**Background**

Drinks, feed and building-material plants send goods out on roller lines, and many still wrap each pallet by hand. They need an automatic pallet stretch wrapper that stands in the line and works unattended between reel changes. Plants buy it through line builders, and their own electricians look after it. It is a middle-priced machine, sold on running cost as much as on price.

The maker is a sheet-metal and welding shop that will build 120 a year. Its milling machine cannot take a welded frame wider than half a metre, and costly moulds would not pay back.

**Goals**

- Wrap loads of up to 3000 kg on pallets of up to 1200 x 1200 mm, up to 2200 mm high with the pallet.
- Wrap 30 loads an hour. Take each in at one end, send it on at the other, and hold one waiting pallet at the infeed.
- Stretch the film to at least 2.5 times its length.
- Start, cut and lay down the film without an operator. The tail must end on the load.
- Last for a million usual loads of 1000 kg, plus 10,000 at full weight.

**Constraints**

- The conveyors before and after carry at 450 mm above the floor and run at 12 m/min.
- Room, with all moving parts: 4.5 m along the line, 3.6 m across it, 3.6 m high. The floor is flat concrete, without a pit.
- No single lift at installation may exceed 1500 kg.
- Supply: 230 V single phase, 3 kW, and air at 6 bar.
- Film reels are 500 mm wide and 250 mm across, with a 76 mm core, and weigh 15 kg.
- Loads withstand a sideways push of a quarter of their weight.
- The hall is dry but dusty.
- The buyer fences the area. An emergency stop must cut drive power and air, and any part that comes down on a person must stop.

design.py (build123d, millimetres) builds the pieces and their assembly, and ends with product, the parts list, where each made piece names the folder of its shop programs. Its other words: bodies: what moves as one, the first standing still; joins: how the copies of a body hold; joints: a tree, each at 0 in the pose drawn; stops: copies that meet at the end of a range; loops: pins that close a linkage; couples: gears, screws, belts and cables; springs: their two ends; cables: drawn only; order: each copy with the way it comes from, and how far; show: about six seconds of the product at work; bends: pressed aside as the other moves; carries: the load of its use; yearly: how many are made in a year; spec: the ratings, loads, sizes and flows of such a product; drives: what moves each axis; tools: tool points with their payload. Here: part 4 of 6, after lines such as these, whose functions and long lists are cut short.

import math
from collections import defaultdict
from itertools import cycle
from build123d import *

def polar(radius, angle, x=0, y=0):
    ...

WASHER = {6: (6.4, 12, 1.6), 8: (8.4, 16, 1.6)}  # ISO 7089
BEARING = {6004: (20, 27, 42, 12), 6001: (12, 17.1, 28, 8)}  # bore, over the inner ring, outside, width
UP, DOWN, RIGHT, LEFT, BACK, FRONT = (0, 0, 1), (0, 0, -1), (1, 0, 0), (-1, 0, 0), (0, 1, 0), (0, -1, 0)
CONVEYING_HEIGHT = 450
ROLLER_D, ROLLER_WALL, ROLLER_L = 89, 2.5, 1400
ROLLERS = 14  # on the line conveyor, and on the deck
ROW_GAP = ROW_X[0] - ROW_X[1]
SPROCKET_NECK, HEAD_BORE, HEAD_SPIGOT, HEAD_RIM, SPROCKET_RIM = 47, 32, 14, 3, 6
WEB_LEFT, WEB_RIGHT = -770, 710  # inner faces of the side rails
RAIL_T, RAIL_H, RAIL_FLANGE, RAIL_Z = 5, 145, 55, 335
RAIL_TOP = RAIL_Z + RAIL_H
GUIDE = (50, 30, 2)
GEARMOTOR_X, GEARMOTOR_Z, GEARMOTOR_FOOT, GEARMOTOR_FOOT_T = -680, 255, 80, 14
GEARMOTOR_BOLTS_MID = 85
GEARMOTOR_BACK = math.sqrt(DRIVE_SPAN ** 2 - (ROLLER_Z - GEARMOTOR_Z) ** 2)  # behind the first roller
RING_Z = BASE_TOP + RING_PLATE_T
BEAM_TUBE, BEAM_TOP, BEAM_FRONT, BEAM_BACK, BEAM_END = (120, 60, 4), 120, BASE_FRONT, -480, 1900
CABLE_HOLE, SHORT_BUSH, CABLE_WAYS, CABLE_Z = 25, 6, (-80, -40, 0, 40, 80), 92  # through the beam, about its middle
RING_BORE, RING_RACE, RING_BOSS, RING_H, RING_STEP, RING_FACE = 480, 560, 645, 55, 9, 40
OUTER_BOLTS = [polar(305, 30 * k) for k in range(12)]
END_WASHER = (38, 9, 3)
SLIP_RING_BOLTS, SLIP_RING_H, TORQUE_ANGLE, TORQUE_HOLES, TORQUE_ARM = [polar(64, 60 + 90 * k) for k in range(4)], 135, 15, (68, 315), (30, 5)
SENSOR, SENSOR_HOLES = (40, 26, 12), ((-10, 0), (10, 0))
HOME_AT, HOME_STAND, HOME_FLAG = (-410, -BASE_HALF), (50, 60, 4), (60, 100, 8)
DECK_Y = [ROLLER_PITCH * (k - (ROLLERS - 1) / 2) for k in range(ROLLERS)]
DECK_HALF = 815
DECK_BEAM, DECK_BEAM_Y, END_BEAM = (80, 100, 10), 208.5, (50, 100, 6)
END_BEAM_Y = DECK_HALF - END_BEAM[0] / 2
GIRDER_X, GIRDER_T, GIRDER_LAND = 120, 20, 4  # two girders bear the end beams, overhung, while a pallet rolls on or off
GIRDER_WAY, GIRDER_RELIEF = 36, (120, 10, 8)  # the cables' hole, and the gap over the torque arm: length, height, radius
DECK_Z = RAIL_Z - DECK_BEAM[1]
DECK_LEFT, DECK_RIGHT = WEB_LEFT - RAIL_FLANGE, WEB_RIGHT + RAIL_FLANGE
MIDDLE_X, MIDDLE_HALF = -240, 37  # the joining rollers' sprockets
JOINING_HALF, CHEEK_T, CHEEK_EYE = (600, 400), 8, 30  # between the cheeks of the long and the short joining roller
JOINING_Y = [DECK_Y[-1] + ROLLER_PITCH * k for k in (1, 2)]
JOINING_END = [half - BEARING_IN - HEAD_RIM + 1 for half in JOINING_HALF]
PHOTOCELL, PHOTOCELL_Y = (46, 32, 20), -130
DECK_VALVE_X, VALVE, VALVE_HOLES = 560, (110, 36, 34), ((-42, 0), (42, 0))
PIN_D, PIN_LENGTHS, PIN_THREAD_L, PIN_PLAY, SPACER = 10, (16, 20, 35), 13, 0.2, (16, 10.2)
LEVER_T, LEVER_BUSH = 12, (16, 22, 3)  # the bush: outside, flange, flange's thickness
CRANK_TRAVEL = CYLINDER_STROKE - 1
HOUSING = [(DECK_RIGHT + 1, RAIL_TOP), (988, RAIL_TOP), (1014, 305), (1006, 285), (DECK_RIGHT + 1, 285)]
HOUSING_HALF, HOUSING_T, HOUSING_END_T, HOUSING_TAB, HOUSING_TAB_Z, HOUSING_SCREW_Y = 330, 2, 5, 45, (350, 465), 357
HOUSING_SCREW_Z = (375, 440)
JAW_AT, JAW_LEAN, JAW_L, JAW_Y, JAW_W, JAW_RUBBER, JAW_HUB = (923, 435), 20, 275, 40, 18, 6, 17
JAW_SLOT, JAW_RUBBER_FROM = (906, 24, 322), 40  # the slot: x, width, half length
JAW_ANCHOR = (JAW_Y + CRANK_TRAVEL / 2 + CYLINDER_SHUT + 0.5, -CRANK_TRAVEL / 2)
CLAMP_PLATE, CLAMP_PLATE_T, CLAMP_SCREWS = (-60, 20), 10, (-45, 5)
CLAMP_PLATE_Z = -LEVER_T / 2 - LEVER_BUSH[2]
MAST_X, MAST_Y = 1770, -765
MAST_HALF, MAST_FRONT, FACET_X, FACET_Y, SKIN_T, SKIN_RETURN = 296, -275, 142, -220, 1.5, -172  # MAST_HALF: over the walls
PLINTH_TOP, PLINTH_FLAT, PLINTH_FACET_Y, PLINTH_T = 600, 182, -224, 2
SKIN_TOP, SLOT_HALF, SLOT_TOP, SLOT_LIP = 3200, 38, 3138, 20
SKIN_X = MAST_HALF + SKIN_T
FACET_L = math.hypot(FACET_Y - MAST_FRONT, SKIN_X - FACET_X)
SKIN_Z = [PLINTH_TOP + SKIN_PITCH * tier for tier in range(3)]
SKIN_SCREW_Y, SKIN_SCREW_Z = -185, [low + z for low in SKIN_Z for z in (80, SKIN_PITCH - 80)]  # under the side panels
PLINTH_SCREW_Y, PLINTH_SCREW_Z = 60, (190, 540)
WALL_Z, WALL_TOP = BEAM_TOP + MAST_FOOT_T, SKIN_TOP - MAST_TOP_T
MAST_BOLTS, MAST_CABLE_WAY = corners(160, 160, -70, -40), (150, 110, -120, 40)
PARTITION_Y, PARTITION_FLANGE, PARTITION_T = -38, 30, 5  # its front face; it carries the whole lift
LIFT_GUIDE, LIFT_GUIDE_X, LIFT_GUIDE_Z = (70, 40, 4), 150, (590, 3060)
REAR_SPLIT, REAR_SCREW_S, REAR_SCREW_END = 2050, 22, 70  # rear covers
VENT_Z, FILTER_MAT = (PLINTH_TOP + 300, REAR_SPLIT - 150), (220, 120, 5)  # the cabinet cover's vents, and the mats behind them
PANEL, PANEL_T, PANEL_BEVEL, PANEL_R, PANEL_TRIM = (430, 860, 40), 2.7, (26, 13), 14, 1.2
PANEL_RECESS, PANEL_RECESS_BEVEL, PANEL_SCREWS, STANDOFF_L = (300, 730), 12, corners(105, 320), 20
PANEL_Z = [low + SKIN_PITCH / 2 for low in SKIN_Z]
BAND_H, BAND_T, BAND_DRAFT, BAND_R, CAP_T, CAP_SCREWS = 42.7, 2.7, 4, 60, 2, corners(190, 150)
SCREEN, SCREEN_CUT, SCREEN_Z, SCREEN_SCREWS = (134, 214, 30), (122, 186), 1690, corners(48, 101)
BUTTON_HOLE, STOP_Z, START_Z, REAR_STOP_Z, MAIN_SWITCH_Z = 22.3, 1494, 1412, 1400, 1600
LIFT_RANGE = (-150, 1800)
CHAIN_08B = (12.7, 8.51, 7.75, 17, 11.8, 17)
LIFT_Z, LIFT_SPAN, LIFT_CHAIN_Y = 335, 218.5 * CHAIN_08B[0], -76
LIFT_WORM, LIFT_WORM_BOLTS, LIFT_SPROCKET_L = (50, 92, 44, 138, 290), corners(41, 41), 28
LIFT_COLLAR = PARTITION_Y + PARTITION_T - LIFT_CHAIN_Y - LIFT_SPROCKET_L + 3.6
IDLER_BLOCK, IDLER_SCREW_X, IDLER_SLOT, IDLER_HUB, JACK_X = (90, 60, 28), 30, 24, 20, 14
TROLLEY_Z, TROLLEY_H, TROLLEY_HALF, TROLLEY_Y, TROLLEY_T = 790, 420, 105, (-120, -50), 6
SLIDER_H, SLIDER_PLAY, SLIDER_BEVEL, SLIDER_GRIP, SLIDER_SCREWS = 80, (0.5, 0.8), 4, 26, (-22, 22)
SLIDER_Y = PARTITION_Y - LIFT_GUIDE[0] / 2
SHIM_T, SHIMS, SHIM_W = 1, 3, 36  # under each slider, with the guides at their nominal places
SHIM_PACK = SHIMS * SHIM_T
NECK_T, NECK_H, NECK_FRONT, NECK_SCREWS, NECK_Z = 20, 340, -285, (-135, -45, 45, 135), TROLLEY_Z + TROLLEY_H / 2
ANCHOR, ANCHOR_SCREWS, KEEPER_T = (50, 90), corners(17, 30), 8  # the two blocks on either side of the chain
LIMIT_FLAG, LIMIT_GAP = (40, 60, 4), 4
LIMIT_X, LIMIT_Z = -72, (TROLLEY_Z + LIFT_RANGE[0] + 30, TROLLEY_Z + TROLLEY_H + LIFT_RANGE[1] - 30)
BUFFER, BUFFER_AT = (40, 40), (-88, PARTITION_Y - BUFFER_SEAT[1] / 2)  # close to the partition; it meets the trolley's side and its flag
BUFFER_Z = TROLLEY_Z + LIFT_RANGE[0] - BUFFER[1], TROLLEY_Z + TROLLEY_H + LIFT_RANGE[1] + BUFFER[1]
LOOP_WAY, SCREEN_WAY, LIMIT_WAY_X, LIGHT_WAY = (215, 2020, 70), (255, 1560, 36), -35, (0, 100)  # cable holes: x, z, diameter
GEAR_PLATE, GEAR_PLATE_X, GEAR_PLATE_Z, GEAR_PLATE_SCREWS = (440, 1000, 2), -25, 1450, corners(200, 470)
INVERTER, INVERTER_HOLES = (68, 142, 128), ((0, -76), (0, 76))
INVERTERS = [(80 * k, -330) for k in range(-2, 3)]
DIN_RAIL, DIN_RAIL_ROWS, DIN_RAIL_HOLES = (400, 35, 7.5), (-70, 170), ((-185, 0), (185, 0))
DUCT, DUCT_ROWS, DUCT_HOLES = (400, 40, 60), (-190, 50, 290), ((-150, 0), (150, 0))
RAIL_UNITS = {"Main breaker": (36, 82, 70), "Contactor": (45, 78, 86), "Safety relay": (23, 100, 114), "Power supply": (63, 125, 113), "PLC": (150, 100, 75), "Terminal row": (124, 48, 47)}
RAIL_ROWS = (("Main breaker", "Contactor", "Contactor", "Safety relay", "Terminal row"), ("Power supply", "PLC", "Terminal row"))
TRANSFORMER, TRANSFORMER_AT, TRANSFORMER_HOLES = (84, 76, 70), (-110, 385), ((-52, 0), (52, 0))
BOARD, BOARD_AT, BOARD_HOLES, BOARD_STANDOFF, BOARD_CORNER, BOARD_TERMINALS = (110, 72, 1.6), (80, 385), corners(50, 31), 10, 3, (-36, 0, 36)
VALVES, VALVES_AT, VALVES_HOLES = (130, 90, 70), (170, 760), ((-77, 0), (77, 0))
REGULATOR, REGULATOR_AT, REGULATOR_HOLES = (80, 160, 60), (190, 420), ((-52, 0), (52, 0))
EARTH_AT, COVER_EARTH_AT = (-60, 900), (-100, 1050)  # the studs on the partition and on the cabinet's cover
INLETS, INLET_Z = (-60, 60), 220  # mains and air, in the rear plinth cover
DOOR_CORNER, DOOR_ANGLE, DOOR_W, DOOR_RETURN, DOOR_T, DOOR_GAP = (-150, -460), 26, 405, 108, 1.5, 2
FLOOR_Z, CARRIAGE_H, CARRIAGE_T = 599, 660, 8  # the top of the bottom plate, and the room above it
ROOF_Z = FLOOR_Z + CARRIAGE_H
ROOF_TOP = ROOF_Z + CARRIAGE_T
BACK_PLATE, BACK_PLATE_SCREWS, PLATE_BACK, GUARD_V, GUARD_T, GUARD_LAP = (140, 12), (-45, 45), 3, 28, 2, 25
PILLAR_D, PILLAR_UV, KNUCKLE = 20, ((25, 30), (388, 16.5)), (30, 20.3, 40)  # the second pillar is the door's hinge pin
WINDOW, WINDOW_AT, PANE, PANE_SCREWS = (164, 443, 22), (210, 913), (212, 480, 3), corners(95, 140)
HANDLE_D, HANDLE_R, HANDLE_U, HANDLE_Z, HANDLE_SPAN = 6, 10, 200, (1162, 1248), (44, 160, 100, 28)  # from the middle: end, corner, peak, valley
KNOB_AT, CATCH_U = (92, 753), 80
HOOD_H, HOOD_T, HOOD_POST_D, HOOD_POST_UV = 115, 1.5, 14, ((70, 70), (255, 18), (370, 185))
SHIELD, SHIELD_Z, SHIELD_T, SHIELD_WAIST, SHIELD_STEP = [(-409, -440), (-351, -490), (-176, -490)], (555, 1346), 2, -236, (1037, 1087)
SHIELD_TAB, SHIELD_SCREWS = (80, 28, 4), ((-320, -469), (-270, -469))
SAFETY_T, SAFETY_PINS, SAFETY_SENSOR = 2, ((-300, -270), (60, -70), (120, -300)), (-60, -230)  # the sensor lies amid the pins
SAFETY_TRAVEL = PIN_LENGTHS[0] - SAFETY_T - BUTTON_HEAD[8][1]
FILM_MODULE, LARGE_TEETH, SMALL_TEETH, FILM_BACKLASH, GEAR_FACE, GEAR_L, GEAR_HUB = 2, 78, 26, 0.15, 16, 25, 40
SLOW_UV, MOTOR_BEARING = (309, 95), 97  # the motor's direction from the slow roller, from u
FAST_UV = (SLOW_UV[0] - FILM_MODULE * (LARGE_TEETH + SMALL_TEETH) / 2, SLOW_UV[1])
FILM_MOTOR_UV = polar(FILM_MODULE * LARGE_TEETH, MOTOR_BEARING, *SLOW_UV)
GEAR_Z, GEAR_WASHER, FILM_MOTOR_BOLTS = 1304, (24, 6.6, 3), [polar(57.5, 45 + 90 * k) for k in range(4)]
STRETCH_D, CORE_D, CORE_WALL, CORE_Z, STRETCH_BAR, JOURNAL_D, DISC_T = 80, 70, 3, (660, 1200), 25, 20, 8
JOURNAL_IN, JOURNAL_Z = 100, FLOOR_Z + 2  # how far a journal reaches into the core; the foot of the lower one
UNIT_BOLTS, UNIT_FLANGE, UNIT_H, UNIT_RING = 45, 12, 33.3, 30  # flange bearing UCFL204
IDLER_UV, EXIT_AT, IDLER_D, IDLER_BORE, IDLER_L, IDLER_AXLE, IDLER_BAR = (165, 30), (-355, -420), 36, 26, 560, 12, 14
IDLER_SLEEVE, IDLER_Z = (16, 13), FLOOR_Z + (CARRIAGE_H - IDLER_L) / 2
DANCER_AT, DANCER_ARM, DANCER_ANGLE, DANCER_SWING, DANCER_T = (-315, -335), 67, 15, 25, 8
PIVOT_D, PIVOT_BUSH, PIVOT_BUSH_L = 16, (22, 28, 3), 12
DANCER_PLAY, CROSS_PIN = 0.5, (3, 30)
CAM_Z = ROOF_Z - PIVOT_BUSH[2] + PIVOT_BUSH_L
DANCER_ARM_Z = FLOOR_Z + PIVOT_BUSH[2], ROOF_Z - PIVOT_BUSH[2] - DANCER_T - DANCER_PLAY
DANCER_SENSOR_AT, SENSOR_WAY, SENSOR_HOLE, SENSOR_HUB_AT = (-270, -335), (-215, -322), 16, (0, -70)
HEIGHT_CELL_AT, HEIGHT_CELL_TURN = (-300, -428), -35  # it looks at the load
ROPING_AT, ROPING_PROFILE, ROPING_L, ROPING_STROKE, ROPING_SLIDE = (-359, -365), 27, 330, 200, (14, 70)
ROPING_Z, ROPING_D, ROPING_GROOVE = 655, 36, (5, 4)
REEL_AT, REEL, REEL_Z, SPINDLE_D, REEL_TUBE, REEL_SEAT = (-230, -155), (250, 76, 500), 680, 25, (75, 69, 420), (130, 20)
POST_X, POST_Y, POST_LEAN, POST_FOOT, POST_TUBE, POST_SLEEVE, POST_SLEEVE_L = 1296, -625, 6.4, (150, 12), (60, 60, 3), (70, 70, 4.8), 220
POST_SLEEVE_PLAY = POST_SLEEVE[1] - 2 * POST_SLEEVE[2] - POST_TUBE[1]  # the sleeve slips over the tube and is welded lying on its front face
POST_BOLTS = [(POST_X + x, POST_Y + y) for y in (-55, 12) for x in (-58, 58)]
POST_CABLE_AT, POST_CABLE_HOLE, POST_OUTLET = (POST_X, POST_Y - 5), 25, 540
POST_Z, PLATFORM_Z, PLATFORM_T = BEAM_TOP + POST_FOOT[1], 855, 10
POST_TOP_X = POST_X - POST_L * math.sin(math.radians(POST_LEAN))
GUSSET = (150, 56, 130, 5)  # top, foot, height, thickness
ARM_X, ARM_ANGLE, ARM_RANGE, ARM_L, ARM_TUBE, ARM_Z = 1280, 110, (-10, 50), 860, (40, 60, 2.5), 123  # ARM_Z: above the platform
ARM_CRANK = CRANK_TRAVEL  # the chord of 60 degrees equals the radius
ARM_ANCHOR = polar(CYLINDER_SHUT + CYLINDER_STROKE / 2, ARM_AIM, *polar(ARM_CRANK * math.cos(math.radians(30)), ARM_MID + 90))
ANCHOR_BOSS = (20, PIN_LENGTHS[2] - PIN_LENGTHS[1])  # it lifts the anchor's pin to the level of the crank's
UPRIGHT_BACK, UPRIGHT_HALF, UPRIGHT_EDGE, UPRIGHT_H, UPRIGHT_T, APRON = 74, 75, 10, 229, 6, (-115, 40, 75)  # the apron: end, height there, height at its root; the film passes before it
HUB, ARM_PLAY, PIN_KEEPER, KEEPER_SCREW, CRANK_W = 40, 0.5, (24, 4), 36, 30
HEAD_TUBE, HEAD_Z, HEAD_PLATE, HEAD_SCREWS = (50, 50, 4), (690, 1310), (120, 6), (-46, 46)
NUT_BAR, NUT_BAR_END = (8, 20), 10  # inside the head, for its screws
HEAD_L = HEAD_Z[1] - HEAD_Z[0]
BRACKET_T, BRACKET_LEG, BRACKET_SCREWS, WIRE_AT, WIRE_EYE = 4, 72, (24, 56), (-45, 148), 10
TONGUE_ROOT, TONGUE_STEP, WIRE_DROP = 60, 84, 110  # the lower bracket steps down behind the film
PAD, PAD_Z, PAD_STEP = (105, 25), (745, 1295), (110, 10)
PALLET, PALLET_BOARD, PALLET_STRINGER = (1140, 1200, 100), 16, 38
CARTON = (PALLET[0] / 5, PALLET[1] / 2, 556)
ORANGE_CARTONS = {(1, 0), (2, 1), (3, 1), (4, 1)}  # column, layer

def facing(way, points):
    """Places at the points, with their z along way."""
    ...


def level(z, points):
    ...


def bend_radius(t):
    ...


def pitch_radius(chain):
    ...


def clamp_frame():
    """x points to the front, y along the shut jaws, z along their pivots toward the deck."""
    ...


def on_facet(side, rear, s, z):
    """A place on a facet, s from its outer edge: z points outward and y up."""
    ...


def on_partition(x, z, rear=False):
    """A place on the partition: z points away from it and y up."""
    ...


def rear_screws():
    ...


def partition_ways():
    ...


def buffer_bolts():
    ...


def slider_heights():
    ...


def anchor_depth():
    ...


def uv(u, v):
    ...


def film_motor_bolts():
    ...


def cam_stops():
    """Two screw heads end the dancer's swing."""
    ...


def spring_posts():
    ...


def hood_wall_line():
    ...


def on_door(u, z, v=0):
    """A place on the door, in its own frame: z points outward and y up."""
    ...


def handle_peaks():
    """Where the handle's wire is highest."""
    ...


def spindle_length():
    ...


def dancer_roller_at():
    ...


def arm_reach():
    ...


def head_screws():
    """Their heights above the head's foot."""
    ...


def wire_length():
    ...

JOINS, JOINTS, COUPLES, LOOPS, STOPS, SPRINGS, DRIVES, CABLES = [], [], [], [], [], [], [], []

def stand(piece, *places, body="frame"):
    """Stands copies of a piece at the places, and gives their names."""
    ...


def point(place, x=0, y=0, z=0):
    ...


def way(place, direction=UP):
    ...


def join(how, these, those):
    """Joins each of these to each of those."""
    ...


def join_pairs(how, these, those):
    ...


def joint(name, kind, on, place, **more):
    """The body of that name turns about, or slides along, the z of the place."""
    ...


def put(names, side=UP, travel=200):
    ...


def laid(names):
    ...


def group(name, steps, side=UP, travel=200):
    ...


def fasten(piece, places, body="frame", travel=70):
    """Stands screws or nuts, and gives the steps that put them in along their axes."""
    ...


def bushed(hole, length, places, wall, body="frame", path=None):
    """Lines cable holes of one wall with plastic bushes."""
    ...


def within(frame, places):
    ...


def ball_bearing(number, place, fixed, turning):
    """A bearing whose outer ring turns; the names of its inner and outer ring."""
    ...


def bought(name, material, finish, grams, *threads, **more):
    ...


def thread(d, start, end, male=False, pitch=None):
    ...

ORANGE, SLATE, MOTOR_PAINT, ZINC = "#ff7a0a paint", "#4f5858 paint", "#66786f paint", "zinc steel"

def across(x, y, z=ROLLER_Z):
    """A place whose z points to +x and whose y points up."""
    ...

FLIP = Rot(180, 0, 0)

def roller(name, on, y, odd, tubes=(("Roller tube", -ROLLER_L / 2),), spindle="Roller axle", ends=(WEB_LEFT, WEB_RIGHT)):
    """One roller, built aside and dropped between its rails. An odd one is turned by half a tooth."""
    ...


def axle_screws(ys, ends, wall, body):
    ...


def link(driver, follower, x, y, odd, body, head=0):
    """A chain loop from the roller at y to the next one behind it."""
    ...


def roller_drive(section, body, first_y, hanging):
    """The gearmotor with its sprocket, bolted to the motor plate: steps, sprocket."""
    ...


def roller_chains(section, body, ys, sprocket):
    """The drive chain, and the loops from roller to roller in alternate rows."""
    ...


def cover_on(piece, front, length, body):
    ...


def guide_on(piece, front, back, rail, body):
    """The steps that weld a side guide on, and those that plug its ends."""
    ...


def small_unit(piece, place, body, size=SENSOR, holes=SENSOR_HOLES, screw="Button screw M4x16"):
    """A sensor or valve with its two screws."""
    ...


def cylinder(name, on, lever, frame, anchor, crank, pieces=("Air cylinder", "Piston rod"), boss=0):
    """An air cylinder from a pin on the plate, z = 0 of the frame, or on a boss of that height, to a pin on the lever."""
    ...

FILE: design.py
def film_clamp():
    frame = clamp_frame() * Pos(0, 0, CLAMP_PLATE_Z)
    plate = stand("Clamp plate", frame, body="turntable")
    works = put(plate)
    for side, name, piece in ((1, "front jaw", "Front jaw"), (-1, "rear jaw", "Rear jaw")):
        pivot = frame * Pos(side * JAW_Y, 0)
        lever, bush = stand(piece, pivot * Pos(0, 0, LEVER_BUSH[2]), body=name), stand("Lever bush", pivot, body=name)
        rubber = stand("Jaw rubber", frame * Pos(0, (JAW_L + JAW_RUBBER_FROM) / 2, -CLAMP_PLATE_Z) * Rot(0, side * 90, 0), body=name)
        join("press", bush, lever)
        join("glue", rubber, lever)
        works += group(name, put(lever) + put(bush, way(frame, DOWN), 30) + put(rubber, (0, side, 0), 30), way(frame), 40) + fasten("Shoulder screw 10x16", [pivot], "turntable", 40)
        steps, parts = cylinder(name, "turntable", name, frame, (side * JAW_ANCHOR[0], JAW_ANCHOR[1]), (side * (JAW_Y + CRANK_TRAVEL / 2), JAW_ANCHOR[1]))
        works += steps
        joint(name, "hinge", "turntable", pivot * Pos(0, 0, -CLAMP_PLATE_Z) * Rot(90 + side * 90, 0, 0), range=[0, 90], after={"arm": ARM_RANGE[0]})
        DRIVES.append({"joint": name, "by": parts, "rated": 8, "peak": 10, "speed": 90})
    housing = stand("Clamp housing", Pos(HOUSING[0][0], 0, RAIL_TOP), body="turntable")
    ends = stand("Front housing end", Pos(WEB_RIGHT + RAIL_T, -HOUSING_HALF, RAIL_TOP), body="turntable") + stand("Rear housing end", Pos(WEB_RIGHT + RAIL_T, HOUSING_HALF, RAIL_TOP), body="turntable")
    join("weld", housing, ends)
    steps = put(housing) + put(ends[:1], FRONT) + put(ends[1:], BACK) + group("clamp works", works, way(frame, FRONT), 450)
    for side in (-1, 1):
        steps += fasten("Button screw M5x16", facing((0, -side, 0), [point(frame, side * HOUSING_HALF, y, -CLAMP_PLATE_T / 2) for y in CLAMP_SCREWS]), "turntable")
    screws = facing(RIGHT, [(WEB_RIGHT + RAIL_T + HOUSING_END_T, side * HOUSING_SCREW_Y, z) for side in (-1, 1) for z in HOUSING_SCREW_Z])
    return group("film clamp", steps, RIGHT) + fasten("Button screw M8x20", screws, "turntable") + fasten("Nut M8", [p * Pos(0, 0, -RAIL_T - HOUSING_END_T) * FLIP for p in screws], "turntable", 20)

def deck():
    on, z = "turntable", DECK_Z + DECK_BEAM[1] / 2
    flange = stand("Deck flange", Pos(0, 0, RING_Z + RING_H), body=on)
    beams = stand("Deck beam", across(DECK_LEFT, -DECK_BEAM_Y, z), across(DECK_LEFT, DECK_BEAM_Y, z), body=on)
    ends = stand("End beam", *[across(DECK_LEFT, side * END_BEAM_Y, z) for side in (-1, 1)], body=on)
    seats = [across(side * GIRDER_X - GIRDER_T / 2, 0, z) for side in (-1, 1)]
    middle = stand("Middle girder", *seats, body=on)
    front, rear = (stand("Outer girder", *[Rot(0, 0, turn) * seat for seat in seats], body=on) for turn in (180, 0))
    rails = stand("Deck chain rail", Pos(WEB_LEFT, -DECK_HALF, RAIL_Z), body=on) + stand("Deck plain rail", Pos(WEB_RIGHT, -DECK_HALF, RAIL_Z), body=on)
    plate = stand("Motor plate", Pos(GEARMOTOR_X + GEARMOTOR_BOLTS_MID, DECK_Y[0] + GEARMOTOR_BACK, RAIL_Z), body=on)
    flag = stand("Home flag", Pos(HOME_AT[0], HOME_AT[1] + 25, DECK_Z - HOME_FLAG[2]), body=on)
    join("weld", flange, beams)
    join("weld", middle, beams)
    join("weld", front, flange + beams[:1] + ends[:1])
    join("weld", rear, flange + beams[1:] + ends[1:])
    join("weld", beams + ends, rails)
    join_pairs("weld", 2 * plate + flag, ends[:1] + 2 * beams[:1])
    guide, plugs = guide_on("Deck guide", -DECK_HALF, DECK_HALF, rails[1:], on)
    steps = put(flange) + put(beams[:1]) + put(middle, BACK) + put(beams[1:], BACK) + put(front, FRONT) + put(rear, BACK) + put(ends[:1], FRONT) + put(ends[1:], BACK)
    steps += put(rails) + put(plate) + put(flag, DOWN) + guide
    for turn, beam in zip((180, 0), ends):
        places = [[Rot(0, 0, turn) * across(x, y) for x in (-half - CHEEK_T, half)] for half, y in zip(JOINING_HALF, JOINING_Y)]
        cheeks = stand("Outer cheek", *places[0], body=on) + stand("Inner cheek", *places[1], body=on)
        join("weld", cheeks, [beam])
        steps += put(cheeks, way(Rot(0, 0, turn), BACK))
    for side, girder in zip((-1, 1), middle):
        steps += bushed(GIRDER_WAY, GIRDER_T, facing((side, 0, 0), [(side * (GIRDER_X + GIRDER_T / 2), 0, z)]), [girder], on)
    drive, sprocket = roller_drive("deck", on, DECK_Y[0], True)
    steps += plugs + drive + small_unit("Clamp valve", Plane((DECK_VALVE_X, DECK_BEAM[0] / 2 - DECK_BEAM_Y, z), x_dir=RIGHT, z_dir=BACK).location, on, VALVE, VALVE_HOLES, "Cap screw M4x40")
    steps = group("deck", steps, UP, 400) + fasten("Cap screw M12x35", facing(UP, level(DECK_Z, OUTER_BOLTS)), on)
    arm = Pos(0, 0, DECK_Z) * Rot(0, 0, TORQUE_ANGLE)
    steps += [{"put": stand("Torque arm", arm, body=on), "path": [point(Rot(0, 0, TORQUE_ANGLE), 100), [0, 0, 200]]}]
    steps += fasten("Button screw M6x16", [arm * Pos(x, 0, TORQUE_ARM[1]) for x in TORQUE_HOLES], on)
    split = lambda piece, end: ((f"{piece} left tube", -end), (f"{piece} right tube", MIDDLE_X + MIDDLE_HALF))
    for k, y in enumerate(DECK_Y):
        steps += roller(f"deck roller {k + 1}", on, y, k % 2, *([split("End roller", ROLLER_L / 2)] if k in (0, ROLLERS - 1) else []))
    steps += axle_screws(DECK_Y, (WEB_LEFT, WEB_RIGHT), RAIL_T, on)
    for k, piece in enumerate(("Long joining", "Short joining")):
        between = (-JOINING_HALF[k], JOINING_HALF[k])
        for side, name in ((-1, "front"), (1, "rear")):
            steps += roller(f"{name} joining roller {k + 1}", on, side * JOINING_Y[k], (k + (side < 0)) % 2, split(piece, JOINING_END[k]), f"{piece} axle", between)
        steps += axle_screws((-JOINING_Y[k], JOINING_Y[k]), between, CHEEK_T, on)
    steps += roller_chains("deck", on, DECK_Y, sprocket)
    rows = MIDDLE_X - ROW_GAP / 2, MIDDLE_X + ROW_GAP / 2
    steps += link("deck roller 1", "front joining roller 1", rows[0], -JOINING_Y[0], 1, on, -1) + link("front joining roller 1", "front joining roller 2", rows[1], -JOINING_Y[1], 0, on, -1)
    steps += link(f"deck roller {ROLLERS}", "rear joining roller 1", rows[0], DECK_Y[-1], 1, on, -1) + link("rear joining roller 1", "rear joining roller 2", rows[1], JOINING_Y[0], 0, on, -1)
    steps += small_unit("Photocell", Pos(DECK_RIGHT - GUIDE[0] / 2, PHOTOCELL_Y, RAIL_TOP + GUIDE[1]), on, PHOTOCELL, screw="Cap screw M4x25")
    return steps + cover_on("Deck cover", -DECK_HALF, 2 * DECK_HALF, on) + film_clamp()


MAST = Pos(MAST_X, MAST_Y, 0)
GEAR = MAST * on_partition(GEAR_PLATE_X, GEAR_PLATE_Z, True) * Pos(0, 0, STANDOFF_L + GEAR_PLATE[2])  # the face of the mounting plate
LIFT_GEARMOTOR = "worm gear motor 0.37 kW, three-phase 230 V, size 050, 60:1, 23 rpm, 80 N m, with spring brake"
LIFT_IDLER = "idler sprocket 08B-1, 17 teeth, on a sealed ball bearing, bore 12"


def standoff(d, length):
    return bought(f"hexagon standoff M{d} x {length}, male and female", "steel", ZINC, d * length / 12, thread(d, (0, 0, 0), (0, 0, -6), True), thread(d, (0, 0, length), (0, 0, length - 8)))


def panel_thread(length=14):
    return thread(22, (0, 0, 0), (0, 0, -length), True, 1)


def panel_unit(piece, place, t):
    return put(stand(piece, place), way(place), 60) + fasten("Panel nut", [place * Pos(0, 0, -t) * FLIP], travel=50)


def earth_stud(place, t):
    """On bare metal; the ring terminals lie under its nut."""
    return fasten("Button screw M5x12", [place], travel=20) + fasten("Nut M5", [place * Pos(0, 0, -t) * FLIP], travel=20)


def mast_frame():
    foot, top = stand("Mast foot", MAST * Pos(0, 0, BEAM_TOP)), stand("Mast top", MAST * Pos(0, 0, WALL_TOP))
    low = MAST * Pos(0, 0, WALL_Z)
    walls, partition = stand("Left mast wall", low) + stand("Right mast wall", low), stand("Partition", low)
    guides = stand("Lift guide", *[MAST * Pos(side * LIFT_GUIDE_X, SLIDER_Y, LIFT_GUIDE_Z[0]) * Rot(0, 0, 90 - side * 90) for side in (-1, 1)])
    join("weld", walls + partition, foot + top)
    join("weld", walls + guides, partition)
    steps = put(partition) + put(guides, FRONT) + put(walls[:1], LEFT) + put(walls[1:], RIGHT) + put(foot, DOWN)
    steps += put(top) + bushed(CABLE_HOLE, SHORT_BUSH, [MAST * Pos(*LIGHT_WAY, SKIN_TOP)], top)
    seal = stand("Mast seal", low)
    join("glue", seal, foot)
    steps += [{"put": seal, "path": [[0, 0, 30], [0, 400, 0]]}]
    for x, z, d in partition_ways():
        steps += bushed(d, SHORT_BUSH, [MAST * on_partition(x, z, True)], partition, path=[[0, 100, 0], [-x / 2, 0, 0], [0, 300, 0]])
    steps += earth_stud(MAST * on_partition(*EARTH_AT), PARTITION_T)
    return group("mast", steps, UP, 300) + fasten("Hex bolt M12x25", within(MAST, facing(UP, level(WALL_Z, MAST_BOLTS)))) + lift_trolley() + lift_buffers()


def lift_buffers():
    places = MAST * Pos(*BUFFER_AT, BUFFER_Z[0]), MAST * Pos(*BUFFER_AT, BUFFER_Z[1]) * Rot(0, 180, 0)
    steps = put(stand("Buffer seat", *places), FRONT, 300) + fasten("Hex bolt M8x20", [MAST * on_partition(*spot, True) for spot in buffer_bolts()])
    STOPS.extend({"joint": "lift", "at": end, "between": ["Trolley-1", f"Buffer-{k + 1}"]} for k, end in enumerate(LIFT_RANGE))
    return steps + fasten("Buffer", places, travel=40)


def lift_trolley():
    at = MAST * Pos(0, 0, TROLLEY_Z)
    trolley = stand("Trolley", at, body="lift")
    neck = stand("Neck", MAST * Plane((0, TROLLEY_Y[0], NECK_Z), x_dir=FRONT, z_dir=LEFT).location, body="lift")
    x, ends = TROLLEY_T - TROLLEY_HALF + LIMIT_FLAG[0] / 2, (TROLLEY_Z + LIMIT_FLAG[1] / 2, TROLLEY_Z + TROLLEY_H - LIMIT_FLAG[1] / 2)
    flags = stand("Limit flag", *[MAST * on_partition(x, z) * Pos(0, 0, SENSOR[2] + LIMIT_GAP) for z in ends], body="lift")
    join("weld", neck + flags, trolley)
    steps = put(trolley) + put(neck, FRONT) + put(flags, BACK)
    for side in (-1, 1):
        places = [at * Plane((side * TROLLEY_HALF, SLIDER_Y, z), x_dir=(0, side, 0), z_dir=(side, 0, 0)).location for z in slider_heights()]
        for k in range(SHIMS):
            steps += put(stand("Slider shim", *[p * Pos(0, 0, k * SHIM_T) for p in places], body="lift"), (side, 0, 0))
        places = [p * Pos(0, 0, SHIM_PACK) for p in places]
        seats = [p * Pos(0, y, SLIDER_GRIP) for p in places for y in SLIDER_SCREWS]
        steps += put(stand("Slider", *places, body="lift"), (side, 0, 0)) + fasten("Washer M6", seats, "lift") + fasten("Cap screw M6x40", [p * Pos(0, 0, WASHER[6][2]) for p in seats], "lift")
    joint("lift", "slide", "frame", MAST * Pos(0, SLIDER_Y, NECK_Z), range=list(LIFT_RANGE))
    return [{"group": "trolley", "steps": steps}, {"put": ["@trolley"], "from": list(UP), "travel": SKIN_TOP - TROLLEY_Z + 20}]


def lift_drive():
    at = MAST * on_partition(0, LIFT_Z, True)
    spun = MAST * on_partition(0, LIFT_Z, True) * Rot(0, 0, 90)
    case, shaft = stand("Lift gearmotor", at), stand("Lift gearmotor shaft", spun, body="lift drive")
    teeth = LIFT_CHAIN_Y - PARTITION_Y - PARTITION_T
    key, sprocket = stand("Key 8x25", spun * Pos(0, 0, -LIFT_COLLAR - (LIFT_SPROCKET_L + 1) / 2), body="lift drive"), stand("Lift sprocket", spun * Pos(0, 0, teeth), body="lift drive")
    steps = group("lift gearmotor", put(case + shaft) + put(key, way(spun, RIGHT), 20), BACK, 300)
    steps += fasten("Hex bolt M8x16", [MAST * on_partition(x, LIFT_Z + z) for x, z in LIFT_WORM_BOLTS]) + put(sprocket, FRONT, 60)
    steps += fasten("Set screw M6x8", within(spun, facing(RIGHT, [(SPROCKET_NECK / 2, 0, teeth + LIFT_SPROCKET_L / 2)])), "lift drive", 20)
    top = MAST * on_partition(0, LIFT_Z + LIFT_SPAN)
    wheel = top * Pos(0, 0, PARTITION_Y - LIFT_CHAIN_Y) * Rot(0, 0, 90)
    idler = stand("Idler sprocket", wheel, body="lift idler")
    steps += put(stand("Idler block", top), FRONT) + fasten("Hex bolt M8x20", [MAST * on_partition(side * IDLER_SCREW_X, LIFT_Z + LIFT_SPAN, True) for side in (-1, 1)])
    steps += fasten("Cap screw M8x80", [MAST * Pos(JACK_X, PARTITION_Y - IDLER_BLOCK[2] / 2, SKIN_TOP)], travel=100)
    steps += put(stand("Idler hub", wheel) + idler, FRONT) + fasten("Cap screw M12x40", [wheel * Pos(0, 0, IDLER_HUB / 2)])
    grip = MAST * Plane((pitch_radius(CHAIN_08B), TROLLEY_Y[0], NECK_Z), x_dir=RIGHT, z_dir=BACK).location
    anchor = stand("Chain anchor", grip * Pos(0, 0, TROLLEY_T), body="lift")
    keeper = stand("Chain keeper", grip * Pos(0, 0, TROLLEY_T + anchor_depth() + CHAIN_08B[3]), body="lift")
    chain = stand("Lift chain", spun * Pos(0, 0, teeth))
    steps += put(anchor + keeper, UP, TROLLEY_H) + laid(chain) + fasten("Cap screw M6x60", [grip * Pos(x, y) * FLIP for x, y in ANCHOR_SCREWS], "lift", 80)
    for z in LIMIT_Z:
        steps += small_unit("Inductive sensor", MAST * on_partition(LIMIT_X, z) * Rot(0, 0, 90), "frame")
    joint("lift drive", "hinge", "frame", spun)
    joint("lift idler", "hinge", "frame", wheel)
    COUPLES.append({"follows": "lift drive", "drive": "lift", "ratio": -360 / (CHAIN_08B[0] * CHAIN_08B[5]), "between": sprocket + anchor, "belt": chain[0]})
    COUPLES.append({"follows": "lift idler", "drive": "lift drive", "between": idler + sprocket, "belt": chain[0]})
    DRIVES.append({"joint": "lift", "by": case + shaft, "rated": 2200, "peak": 3500, "speed": 82, "brake": True})  # 23 rpm, 215.9 mm a turn
    return steps


def electrics():
    t, face = GEAR_PLATE[2], Pos(0, 0, 3)
    steps = put(stand("Mounting plate", GEAR * Pos(0, 0, -t)))
    screwed = lambda piece, spots, holes, lug: put(stand(piece, *[GEAR * Pos(*s) for s in spots]), BACK) + fasten("Button screw M4x8", [GEAR * Pos(*s) * Pos(*h, lug) for s in spots for h in holes])
    steps += screwed("Inverter", INVERTERS, INVERTER_HOLES, 3) + screwed("Heater transformer", [TRANSFORMER_AT], TRANSFORMER_HOLES, 3)
    steps += screwed("Cable duct", [(0, z) for z in DUCT_ROWS], DUCT_HOLES, 3) + screwed("DIN rail", [(0, z) for z in DIN_RAIL_ROWS], DIN_RAIL_HOLES, 1)
    for k, row in enumerate(RAIL_ROWS):
        units = [name for piece, x in rail_row(row) for name in stand(piece, GEAR * Pos(x, DIN_RAIL_ROWS[k]))]
        join("snap", units, [f"DIN rail-{k + 1}"])
        steps += put(units, BACK)
    posts = [GEAR * Pos(*BOARD_AT) * Pos(*hole) for hole in BOARD_HOLES]
    steps += fasten("Board standoff", posts) + put(stand("Relay board", GEAR * Pos(*BOARD_AT, BOARD_STANDOFF)), BACK) + fasten("Button screw M3x6", [p * Pos(0, 0, BOARD_STANDOFF + BOARD[2]) for p in posts])
    seats = [GEAR * Pos(*hole) for hole in GEAR_PLATE_SCREWS]
    steps = fasten("Short standoff", [p * Pos(0, 0, -t - STANDOFF_L) for p in seats]) + group("mounting plate", steps, BACK, 400) + fasten("Button screw M5x8", seats)
    for piece, spot, holes in (("Valve island", VALVES_AT, VALVES_HOLES), ("Filter regulator", REGULATOR_AT, REGULATOR_HOLES)):
        at = MAST * on_partition(*spot, True)
        steps += put(stand(piece, at), BACK, 350) + fasten("Button screw M5x8", [at * Pos(*hole) * face for hole in holes])
    return steps


def rail_row(row):
    """The units of a rail, side by side: name and x."""
    widths = [RAIL_UNITS[name][0] + 4 for name in row]
    return [(name, sum(widths[:k]) + widths[k] / 2 - sum(widths) / 2) for k, name in enumerate(row)]


def mast_skin():
    tiers, screen = [MAST * Pos(0, 0, z) for z in SKIN_Z], MAST * on_facet(1, False, FACET_L / 2, SCREEN_Z)
    sideways = lambda x, spots: [MAST * place for side in (-1, 1) for place in facing((side, 0, 0), [(side * x, y, z) for y, z in spots])]
    middle = put(stand("Middle right skin", tiers[1])) + put(stand("Touch screen", screen), way(screen)) + fasten("Button screw M3x6", [screen * Pos(x, y, -SKIN_T) * FLIP for x, y in SCREEN_SCREWS], travel=40)
    middle += panel_unit("Stop button", MAST * on_facet(1, False, FACET_L / 2 - 10, STOP_Z), SKIN_T)
    lower = put(stand("Lower right skin", tiers[0])) + panel_unit("Start button", MAST * on_facet(1, False, FACET_L / 2 - 10, START_Z), SKIN_T)
    rear = put(stand("Rear plinth cover", MAST * Pos(0, 0, BEAM_TOP) * Rot(0, 0, 180)))
    for piece, x in zip(("Cable gland", "Air inlet"), INLETS):
        rear += panel_unit(piece, MAST * facing(BACK, [(x, -MAST_FRONT, INLET_Z)])[0], PLINTH_T)
    over_feet = lambda names, side: [{"put": names, "path": [[0, side * 50, 0], [0, 0, 100], [0, side * 300, 0]]}]
    steps = over_feet(stand("Front plinth cover", MAST * Pos(0, 0, BEAM_TOP)), -1) + [{"group": "rear plinth cover", "steps": rear}] + over_feet(["@rear plinth cover"], 1)
    steps += fasten("Button screw M5x8", sideways(MAST_HALF + PLINTH_T, [(side * PLINTH_SCREW_Y, z) for side in (-1, 1) for z in PLINTH_SCREW_Z]))
    steps += put(stand("Left skin", tiers[0]), FRONT) + put(stand("Left skin", tiers[1]), FRONT) + put(stand("Upper left skin", tiers[2]), FRONT)
    steps += group("lower right skin", lower, FRONT) + group("middle right skin", middle, FRONT) + put(stand("Upper right skin", tiers[2]), FRONT)
    steps += fasten("Button screw M5x8", sideways(SKIN_X, [(SKIN_SCREW_Y, z) for z in SKIN_SCREW_Z]))
    cover = put(stand("Cabinet cover", tiers[0])) + earth_stud(MAST * facing(BACK, [(COVER_EARTH_AT[0], -MAST_FRONT, COVER_EARTH_AT[1])])[0], SKIN_T)
    mats = stand("Filter mat", *[MAST * Plane((0, -MAST_FRONT - SKIN_T, z), x_dir=RIGHT, z_dir=FRONT).location for z in VENT_Z])
    join("glue", mats, ["Cabinet cover-1"])
    cover += put(mats, FRONT, 40)
    for piece, z in (("Emergency stop", REAR_STOP_Z), ("Main switch", MAIN_SWITCH_Z)):
        cover += panel_unit(piece, MAST * facing(BACK, [(0, -MAST_FRONT, z)])[0], SKIN_T)
    steps += group("cabinet cover", cover, BACK) + put(stand("Upper rear cover", MAST * Pos(0, 0, REAR_SPLIT)), BACK)
    steps += fasten("Button screw M5x8", [MAST * on_facet(side, True, REAR_SCREW_S, z) for side in (-1, 1) for z in rear_screws()])
    spots = [(y, mid + z) for mid in PANEL_Z for y, z in PANEL_SCREWS]
    steps += fasten("Short standoff", sideways(MAST_HALF, spots))
    for side in (-1, 1):
        steps += put(stand("Side panel", *[MAST * Plane((side * SKIN_X, 0, z), x_dir=(0, side, 0), z_dir=(side, 0, 0)).location for z in PANEL_Z]), (side, 0, 0))
    steps += fasten("Button screw M5x10", sideways(MAST_HALF + STANDOFF_L + PANEL_T, spots))
    top = MAST * Pos(0, 0, SKIN_TOP)
    strip = stand("LED strip", top)
    join("glue", strip, ["Mast top-1"])
    steps += put(strip) + fasten("Long standoff", [top * Pos(*spot) for spot in CAP_SCREWS]) + put(stand("Light band", top)) + put(stand("Mast cap", top * Pos(0, 0, BAND_H)))
    return steps + fasten("Button screw M5x12", [top * Pos(*spot, BAND_H + CAP_T) for spot in CAP_SCREWS])


CARRIAGE = Pos(MAST_X, MAST_Y + NECK_FRONT, 0)
DOOR = CARRIAGE * Pos(*DOOR_CORNER, FLOOR_Z) * Rot(0, 0, DOOR_ANGLE)
FILM_GEARMOTOR = "helical gear motor 0.37 kW, three-phase 230 V, 10:1, 140 rpm, 23 N m, flange mounted"
BEARING_UNIT = "two-bolt flange ball bearing, size 204, bore 20, with set screw"
RODLESS = "rodless air cylinder 20 x 200, with reed switches, 188 N at 6 bar"


def carried(spots, z, turn=0):
    return [CARRIAGE * Pos(*spot, z) * Rot(0, 0, turn) for spot in spots]


def from_below(piece, spots):
    return fasten(piece, [place * FLIP for place in carried(spots, FLOOR_Z - CARRIAGE_T)], "lift", 40)


def from_above(piece, spots, z=ROOF_TOP):
    return fasten(piece, carried(spots, z), "lift", 40)


def idler(name, on, spot, kind, z, lower=0):
    """An idler tube on its two bearings and its axle, with a sleeve at each end."""
    at = CARRIAGE * Pos(*spot, IDLER_Z - lower)
    tube, width = stand("Idler tube", at, body=name), BEARING[6001][3]
    low, high = ball_bearing(6001, at, on, name), ball_bearing(6001, at * Pos(0, 0, IDLER_L - width), on, name)
    shaft, sleeves = stand(f"{kind} axle", *carried([spot], z), body=on), stand(f"{kind} sleeve", at * FLIP, at * Pos(0, 0, IDLER_L), body=on)
    join_pairs("press", low + high, 2 * (shaft + tube))
    joint(name, "hinge", on, at * Pos(0, 0, IDLER_L / 2))
    return put(tube) + put(low, DOWN, 30) + put(shaft, UP, CARRIAGE_H) + put(high, UP, 70) + put(sleeves[:1], DOWN, 70) + put(sleeves[1:], UP, 70)


def fixed_idler(name, spot):
    return group(name, idler(name, "lift", spot, "Idler", FLOOR_Z)) + from_below("Button screw M6x16", [spot])


def cross_pin(hub, place, side):
    """It pins a hub to the dancer's shaft."""
    pin = stand("Spring pin", place * facing(side, [(0, 0, DANCER_T / 2)])[0], body="dancer")
    join("press", pin, [hub, "Dancer shaft-1"])
    return put(pin, way(place, side), 40)


def dancer():
    name = "dancer"
    steps = idler("dancer roller", name, dancer_roller_at(), "Dancer", DANCER_ARM_Z[0], DANCER_PLAY / 2)
    places = [carried([DANCER_AT], z, DANCER_ANGLE)[0] for z in DANCER_ARM_Z]
    arms = stand("Dancer arm", *places, body=name)
    steps += put(arms[:1], DOWN, 30) + put(arms[1:], UP, 30) + put(stand("Dancer shaft", *carried([DANCER_AT], FLOOR_Z - CARRIAGE_T), body=name), UP, CARRIAGE_H + 50)
    for arm, place in zip(arms, places):
        steps += cross_pin(arm, place, BACK) + fasten("Set screw M4x8", within(place, facing(RIGHT, [(DANCER_ARM + IDLER_AXLE / 2 + 8, 0, DANCER_T / 2)])), name, 20)
    joint(name, "hinge", "lift", places[0] * FLIP, range=[0, DANCER_SWING])
    return group(name, steps)


def dancer_top():
    at = carried([DANCER_AT], CAM_Z)[0]
    stops = stand("Cap screw M6x8", *carried(cam_stops(), ROOF_TOP), body="lift")
    cam = stand("Dancer cam", at, body="dancer")
    steps = put(stops, UP, 30) + put(cam, UP, 30) + cross_pin(cam[0], at, LEFT)
    STOPS.extend({"joint": "dancer", "at": end, "between": cam + [stop]} for end, stop in zip((0, DANCER_SWING), stops))
    tail, post = spring_posts()
    top, z = ROOF_TOP + 32, ROOF_TOP + 23
    for length, spot, seat, body in ((30, tail, point(at)[2] + DANCER_T, "dancer"), (40, post, ROOF_TOP, "lift")):
        steps += put(stand("Nut M5", *carried([spot], seat), body=body), UP, 20) + fasten(f"Cap screw M5x{length}", carried([spot], top), body)
    ends = [CARRIAGE * Pos(tail[0] + 2.5, tail[1], z), CARRIAGE * Pos(post[0] - 2.5, post[1], z)]
    spring = stand("Dancer spring", ends[0] * Rot(0, 90, 0), body="lift")
    SPRINGS.append({"copy": spring[0], "from": ["dancer", point(ends[0])], "to": ["lift", point(ends[1])]})
    steps += put(spring, BACK, 20) + small_unit("Dancer sensor", carried([DANCER_SENSOR_AT], ROOF_TOP)[0], "lift")
    return steps + small_unit("Photocell", carried([HEIGHT_CELL_AT], ROOF_TOP, HEIGHT_CELL_TURN)[0], "lift", PHOTOCELL, screw="Cap screw M4x25")


def bearing_unit(name, spot, z):
    """The steps that bolt it on, and those that lock its ring."""
    at = carried([spot], z, DOOR_ANGLE + 90)[0]
    steps = put(stand("Bearing unit housing", at, body="lift") + stand("Bearing unit ring", at * Rot(0, 0, 180), body=name), UP, 90)
    steps += fasten("Hex bolt M10x20", [at * Pos(side * UNIT_BOLTS, 0, UNIT_FLANGE) for side in (-1, 1)], "lift", 40)
    return steps, fasten("Set screw M5x5", within(at, facing(LEFT, [(-UNIT_RING / 2, 0, UNIT_H - 4)])), name, 20)


def stretch_roller(name, spot, turn):
    at = carried([spot], 0, turn)[0]
    core, sleeve = stand("Stretch core", at * Pos(0, 0, CORE_Z[0]), body=name), stand("Stretch sleeve", at * Pos(0, 0, CORE_Z[0] + 10), body=name)
    steps = put(core)
    for piece, place in (("Lower journal", at * Pos(0, 0, CORE_Z[0] + JOURNAL_IN) * FLIP), ("Upper journal", at * Pos(0, 0, CORE_Z[1] - JOURNAL_IN))):
        journal, discs = stand(piece, place, body=name), stand("Stretch disc", place * Pos(0, 0, 2), place * Pos(0, 0, JOURNAL_IN - DISC_T - 2), body=name)
        join("weld", discs, journal)
        join("weld", discs[1:], core)
        steps += group(journal[0].lower(), put(journal) + put(discs, way(place, DOWN), JOURNAL_IN + 10), way(place), JOURNAL_IN + 10)
    join("glue", sleeve, core)
    joint(name, "hinge", "lift", at * Pos(0, 0, sum(CORE_Z) / 2))
    bolted, locked = bearing_unit(name, spot, FLOOR_Z)
    return bolted + group(name, steps + put(sleeve, UP, 700)) + locked


def keyed_gear(piece, name, spot, turn):
    at = carried([spot], GEAR_Z, turn)[0]
    key, gear = stand("Key 5x20", at * Pos(0, 0, (GEAR_L - 0.5) / 2), body=name), stand(piece, at, body=name)
    steps = put(key, way(at, RIGHT), 10) + put(gear, UP, 40) + put(stand("Gear washer", at * Pos(0, 0, GEAR_L), body=name), UP, 20)
    return steps + fasten("Hex bolt M6x12", [at * Pos(0, 0, GEAR_L + GEAR_WASHER[2])], name, 30), gear


def roping():
    at = carried([ROPING_AT], FLOOR_Z)[0]
    pin = at * Plane((-ROPING_PROFILE / 2 - ROPING_SLIDE[0], 0, ROPING_Z - FLOOR_Z), x_dir=FRONT, z_dir=LEFT).location
    parts = stand("Roping cylinder", at, body="lift") + stand("Roping slide", pin, body="roping")
    steps = put(parts) + put(stand("Roping wheel", pin * Pos(0, 0, PIN_PLAY), body="roping wheel"), LEFT, 30) + fasten("Shoulder screw 10x20", [pin], "roping", 40)
    joint("roping", "slide", "lift", at * Pos(0, 0, ROPING_Z - FLOOR_Z), range=[0, ROPING_STROKE])
    joint("roping wheel", "hinge", "roping", pin)
    DRIVES.append({"joint": "roping", "by": parts, "rated": 150, "peak": 188, "speed": 200})
    return group("roping", steps) + from_below("Button screw M5x16", [(ROPING_AT[0], ROPING_AT[1] + y) for y in (-8, 8)])


def reel_holder():
    at, top = carried([REEL_AT], 0)[0], FLOOR_Z + spindle_length()
    steps = put(stand("Reel spindle", at * Pos(0, 0, FLOOR_Z), body="lift")) + from_below("Button screw M8x20", [REEL_AT]) + put(stand("Reel collar", at * Pos(0, 0, FLOOR_Z), body="lift"), UP, 600)
    tube = stand("Reel tube", at * Pos(0, 0, REEL_Z), body="reel")
    plugs = stand("Reel seat", at * Pos(0, 0, REEL_Z) * FLIP, body="reel") + stand("Reel cone", at * Pos(0, 0, REEL_Z + REEL_TUBE[2]), body="reel")
    join("press", plugs, tube)
    joint("reel", "hinge", "lift", at * Pos(0, 0, REEL_Z))
    steps += group("reel hub", put(tube) + put(plugs[:1], DOWN, 40) + put(plugs[1:], UP, 40), UP, 600)
    return steps + put(stand("End washer", at * Pos(0, 0, top), body="lift")) + from_above("Hex bolt M8x16", [REEL_AT], top + END_WASHER[2])


def door(catch, guard):
    name, hinge = "door", DOOR * Pos(*PILLAR_UV[1])
    leaf, knuckles = stand("Door", DOOR, body=name), stand("Knuckle", hinge, hinge * Pos(0, 0, CARRIAGE_H - KNUCKLE[2] - 0.5), body=name)
    join("weld", knuckles, leaf)
    window, inward = DOOR * on_door(*WINDOW_AT), way(DOOR, BACK)
    steps = put(leaf) + put(knuckles, inward, 30) + put(stand("Window pane", window * Pos(0, 0, -DOOR_T - PANE[2]), body=name), inward, 30)
    screws = [window * Pos(*p) for p in PANE_SCREWS]
    steps += fasten("Button screw M4x10", screws, name) + fasten("Nut M4", [p * Pos(0, 0, -DOOR_T - PANE[2]) * FLIP for p in screws], name, 20)
    handle = stand("Door handle", DOOR * on_door(HANDLE_U, HANDLE_Z[0], -HANDLE_D / 2), body=name)
    peaks = [DOOR * on_door(*peak) for peak in handle_peaks()]
    clips = stand("Handle clip", *peaks, body=name)
    join("clamp", clips, handle)
    steps += put(handle, way(window), 30) + put(clips, way(window), 30) + fasten("Button screw M4x16", [p * Pos(0, 12, HANDLE_D + 2) for p in peaks], name)
    steps += fasten("Nut M4", [p * Pos(0, 12, -DOOR_T) * FLIP for p in peaks], name, 20)
    knob = DOOR * on_door(*KNOB_AT)
    steps += fasten("Door knob", [knob], name, 30) + fasten("Nut M5", [knob * Pos(0, 0, -DOOR_T) * FLIP], name, 20)
    joint(name, "hinge", "lift", hinge, range=[0, 90], holds_by=catch + leaf)
    STOPS.extend([{"joint": name, "at": 0, "between": leaf + catch}, {"joint": name, "at": 90, "between": leaf + guard}])
    return group(name, steps, UP, CARRIAGE_H + 100)

def carriage():
    on, slow, fast, motor = "lift", uv(*SLOW_UV), uv(*FAST_UV), uv(*FILM_MOTOR_UV)
    slow_turn, toward_motor, tooth = DOOR_ANGLE + 180, DOOR_ANGLE + MOTOR_BEARING, 360 / LARGE_TEETH
    fast_turn, motor_turn = DOOR_ANGLE + 180 / SMALL_TEETH, toward_motor + 180 + tooth / 2 + (toward_motor - slow_turn) % tooth
    back = CARRIAGE * Pos(0, 0, FLOOR_Z) * Plane.XZ.location
    floor, wall, guard = stand("Bottom plate", CARRIAGE * Pos(0, 0, FLOOR_Z - CARRIAGE_T), body=on), stand("Back plate", back, body=on), stand("Side guard", CARRIAGE * Pos(0, 0, FLOOR_Z), body=on)
    join_pairs("weld", wall + guard + guard, floor + floor + wall)
    steps = group("carriage frame", put(floor) + put(wall) + put(guard, BACK), FRONT) + fasten("Cap screw M10x30", [back * Pos(0, NECK_Z - FLOOR_Z + y, BACK_PLATE[1]) for y in NECK_SCREWS], on, 45)
    bush = stand("Pivot bush", carried([DANCER_AT], FLOOR_Z + PIVOT_BUSH[2])[0] * FLIP, body=on)
    join("press", bush, floor)
    pillars = [uv(*p) for p in PILLAR_UV]
    feet_screws = from_below("Button screw M8x20", pillars)
    steps += put(bush) + put(stand("Pillar", *carried(pillars, FLOOR_Z), body=on)) + feet_screws
    steps += small_unit("Door catch", DOOR * Pos(CATCH_U, DOOR_T + SENSOR[1] / 2), on) + from_above("Barrel sensor", [SAFETY_SENSOR], FLOOR_Z)
    steps += small_unit("Sensor hub", carried([SENSOR_HUB_AT], FLOOR_Z)[0], on, VALVE, VALVE_HOLES, "Cap screw M4x40")
    steps += stretch_roller("slow roller", slow, slow_turn) + stretch_roller("fast roller", fast, fast_turn)
    steps += fixed_idler("idler", uv(*IDLER_UV)) + fixed_idler("exit idler", EXIT_AT) + dancer() + roping() + reel_holder() + door(["Door catch-1"], guard)

    roof, bush = stand("Top plate", CARRIAGE * Pos(0, 0, ROOF_Z), body=on), stand("Pivot bush", *carried([DANCER_AT], ROOF_Z - PIVOT_BUSH[2]), body=on)
    join("press", bush, roof)
    parts = stand("Film gearmotor", carried([motor], ROOF_Z, 180 + DOOR_ANGLE)[0] * FLIP, body=on) + stand("Film gearmotor shaft", carried([motor], ROOF_Z, motor_turn)[0] * FLIP, body="film drive")
    posts = [uv(*p) for p in HOOD_POST_UV]
    top = put(roof) + put(bush, DOWN, 30) + bushed(SENSOR_HOLE, CARRIAGE_T, carried([SENSOR_WAY], ROOF_TOP), roof, on) + group("film gearmotor", put(parts), DOWN) + from_above("Hex bolt M8x20", film_motor_bolts())
    top += put(stand("Hood post", *carried(posts, ROOF_TOP), body=on)) + fasten("Button screw M6x16", [p * FLIP for p in carried(posts, ROOF_Z)], on)
    steps += group("top plate", top, UP, 500) + from_above("Button screw M8x20", pillars) + from_above("Button screw M6x16", [uv(*IDLER_UV), EXIT_AT] + [(x, -BACK_PLATE[1] / 2) for x in BACK_PLATE_SCREWS])
    gears = {}
    for name, spot in (("slow roller", slow), ("fast roller", fast)):
        steps += sum(bearing_unit(name, spot, ROOF_TOP), [])
    for piece, name, spot, turn in (("Small gear", "fast roller", fast, fast_turn), ("Large gear", "slow roller", slow, slow_turn), ("Large gear", "film drive", motor, motor_turn)):
        more, gears[name] = keyed_gear(piece, name, spot, turn)
        steps += more
    joint("film drive", "hinge", on, carried([motor], ROOF_Z)[0])
    COUPLES.append({"follows": "slow roller", "drive": "film drive", "ratio": -1, "between": gears["slow roller"] + gears["film drive"]})
    COUPLES.append({"follows": "fast roller", "drive": "slow roller", "ratio": -LARGE_TEETH / SMALL_TEETH, "between": gears["fast roller"] + gears["slow roller"]})
    DRIVES.append({"joint": "film drive", "by": parts, "rated": 23, "peak": 40, "speed": 840})
    return steps + dancer_top() + carriage_covers(posts, feet_screws[0]["put"])


def carriage_covers(posts, heads):
    on, top = "lift", CARRIAGE * Pos(0, 0, ROOF_TOP + HOOD_H)
    a, b = hood_wall_line()
    hood, wall = stand("Hood", top, body=on), stand("Hood wall", top * Plane(a, x_dir=b - a, z_dir=(b - a).cross(Vector(UP))).location, body=on)
    join("weld", wall, hood)
    steps = group("hood", put(hood) + put(wall)) + from_above("Button screw M6x10", posts, ROOF_TOP + HOOD_H)
    cover = stand("Orange cover", CARRIAGE * Pos(*SHIELD[1], SHIELD_Z[0]), body=on)
    tabs = stand("Cover tab", *[CARRIAGE * Pos((SHIELD_SCREWS[0][0] + SHIELD_SCREWS[1][0]) / 2, SHIELD[1][1] + SHIELD_T, z) for z in (FLOOR_Z, ROOF_TOP)], body=on)
    join("weld", tabs, cover)
    steps += group("orange cover", put(cover) + put(tabs, BACK), (-0.2, -1, 0))
    for z in (FLOOR_Z, ROOF_TOP):
        steps += from_above("Button screw M6x10", SHIELD_SCREWS, z + SHIELD_TAB[2])
    low = CARRIAGE * Pos(0, 0, FLOOR_Z - CARRIAGE_T - PIN_LENGTHS[0])
    plate = stand("Safety plate", low, body="safety plate")
    steps += put(plate, DOWN, 100) + from_below("Shoulder screw 10x16", SAFETY_PINS)
    joint("safety plate", "slide", on, low * Pos(*SAFETY_PINS[0]), range=[0, SAFETY_TRAVEL], holds_by="load")
    STOPS.append({"joint": "safety plate", "at": 0, "between": plate + steps[-1]["put"][:1]})
    STOPS.append({"joint": "safety plate", "at": SAFETY_TRAVEL, "between": plate + heads[:1]})
    return steps


def film():
    reel = stand("Film reel", *carried([REEL_AT], REEL_Z), body="reel")
    join("rests", reel, ["Reel seat-1"])
    return put(reel, UP, 800) + [{"put": stand("Film web", CARRIAGE * Pos(0, 0, REEL_Z), body="lift"), "in_place": "threaded"}]


PIVOT = Pos(ARM_X, POST_Y, PLATFORM_Z)
HEAD = PIVOT * Rot(0, 0, ARM_ANGLE) * Pos(ARM_L, 0, HEAD_Z[0] - PLATFORM_Z)


def cutting_head():
    on, half = "arm", HEAD_TUBE[0] / 2
    profile = stand("Head profile", HEAD, body=on)
    pad = stand("Wiping pad", HEAD * Plane((-PAD[1] / 2, half, PAD_Z[0] - HEAD_Z[0]), x_dir=BACK, z_dir=RIGHT).location, body=on)
    join("glue", pad, profile)
    steps = put(profile) + put(stand("Nut bar", HEAD * Pos(HEAD_TUBE[2] + NUT_BAR[0] / 2 - half, 0), body=on), UP, HEAD_L + 20)
    steps += put(pad, way(HEAD, BACK)) + put(stand("Upper wire bracket", HEAD * Pos(0, 0, HEAD_L), body=on) + stand("Lower wire bracket", HEAD, body=on), way(HEAD, LEFT))
    steps += fasten("Cap screw M6x16", within(HEAD, facing(LEFT, [(-half - BRACKET_T, 0, z) for z in head_screws()[1]])), on)
    wire = HEAD * Pos(*WIRE_AT, -bend_radius(BRACKET_T) - WIRE_DROP)
    steps += put(stand("Hot wire", wire, body=on), way(HEAD, RIGHT)) + fasten("Button screw M5x12", [wire * Pos(0, 0, -BRACKET_T) * FLIP, wire * Pos(0, 0, wire_length() + BRACKET_T)], on)
    return group("head", steps, way(HEAD, RIGHT)) + fasten("Cap screw M6x16", within(HEAD, facing(LEFT, [(-half - HEAD_PLATE[1], 0, z) for z in head_screws()[0]])), on)


def post_and_arm():
    leaning = Pos(POST_X, POST_Y, POST_Z) * Rot(0, -POST_LEAN, 0)
    foot, tube, sleeve = stand("Post foot", Pos(POST_X, POST_Y, BEAM_TOP)), stand("Post tube", leaning), stand("Post sleeve", Pos(0, POST_SLEEVE_PLAY / 2) * leaning)
    gussets = stand("Gusset", *[Pos(POST_TOP_X, POST_Y + y, PLATFORM_Z - PLATFORM_T) * Plane.XZ.location for y in (-POST_TUBE[1] / 2, POST_TUBE[1] / 2 + GUSSET[3])])
    platform, upright, top = stand("Platform", PIVOT), stand("Upright", PIVOT), stand("Pivot plate", PIVOT * Pos(0, 0, UPRIGHT_H))
    boss = stand("Anchor boss", PIVOT * Pos(*ARM_ANCHOR))
    join_pairs("weld", foot + sleeve + platform + 2 * tube + 2 * platform + 2 * upright + boss, sleeve + 2 * tube + 2 * gussets + platform + top + platform)
    steps = put(tube) + put(sleeve, way(leaning, DOWN), 300) + put(foot, DOWN) + put(platform) + put(gussets[:1], FRONT) + put(gussets[1:], BACK) + put(boss) + put(upright) + put(top)
    steps += bushed(CABLE_HOLE, SHORT_BUSH, within(leaning, facing(BACK, [(0, POST_TUBE[1] / 2, POST_OUTLET)])), tube)

    on, swung, lip = "arm", PIVOT * Rot(0, 0, ARM_ANGLE), PIVOT_BUSH[2]
    outward = lambda x: swung * Plane((x, 0, ARM_Z), x_dir=BACK, z_dir=RIGHT).location
    hub, crank = stand("Arm hub", swung * Pos(0, 0, lip), body=on), stand("Arm crank", swung * Rot(0, 0, 90) * Pos(HUB / 2, 0, lip), body=on)
    beam, plate = stand("Arm tube", outward(HUB / 2), body=on), stand("Head plate", outward(arm_reach()), body=on)
    bushes = stand("Pivot bush", swung, swung * Pos(0, 0, UPRIGHT_H - ARM_PLAY) * FLIP, body=on)
    join_pairs("weld", crank + beam + plate, 2 * hub + beam)
    join("press", bushes, hub)
    arm = put(hub) + put(crank, way(swung, BACK)) + put(beam, way(swung, RIGHT)) + put(plate, way(swung, RIGHT)) + put(bushes[:1], DOWN) + put(bushes[1:])
    steps += group("arm", arm, way(swung, RIGHT), 300)
    cap = PIVOT * Pos(0, 0, UPRIGHT_H + PLATFORM_T)
    steps += put(stand("Arm pin", cap), UP, 300) + put(stand("Pin keeper", cap)) + fasten("Button screw M6x12", [cap * Pos(x, 0, PIN_KEEPER[1]) for x in (0, KEEPER_SCREW)])
    drive, parts = cylinder(on, "frame", on, PIVOT, ARM_ANCHOR, polar(ARM_CRANK, ARM_ANGLE + 90), ("Arm air cylinder", "Arm piston rod"), ANCHOR_BOSS[1])
    joint(on, "hinge", "frame", PIVOT * Pos(0, 0, ARM_Z), range=list(ARM_RANGE))
    DRIVES.append({"joint": on, "by": parts, "rated": 28, "peak": 32, "speed": 60})
    return group("post", steps + drive) + fasten("Cap screw M8x20", facing(UP, level(POST_Z, POST_BOLTS))) + cutting_head()


def pallet_load():
    on = "turntable"
    pallet = stand("Pallet", Pos(0, 0, CONVEYING_HEIGHT), body=on)
    steps, under = put(pallet), defaultdict(lambda: pallet)
    for layer in range(2):
        cartons = []
        for column in range(5):
            for row in (-0.5, 0.5):
                at = Pos((column - 2) * CARTON[0], row * CARTON[1], CONVEYING_HEIGHT + PALLET[2] + layer * CARTON[2])
                carton = stand("Orange carton" if (column, layer) in ORANGE_CARTONS else "Grey carton", at, body=on)
                join("rests", carton, under[column, row])
                under[column, row] = carton
                cartons += carton
        steps += put(cartons)
    return steps
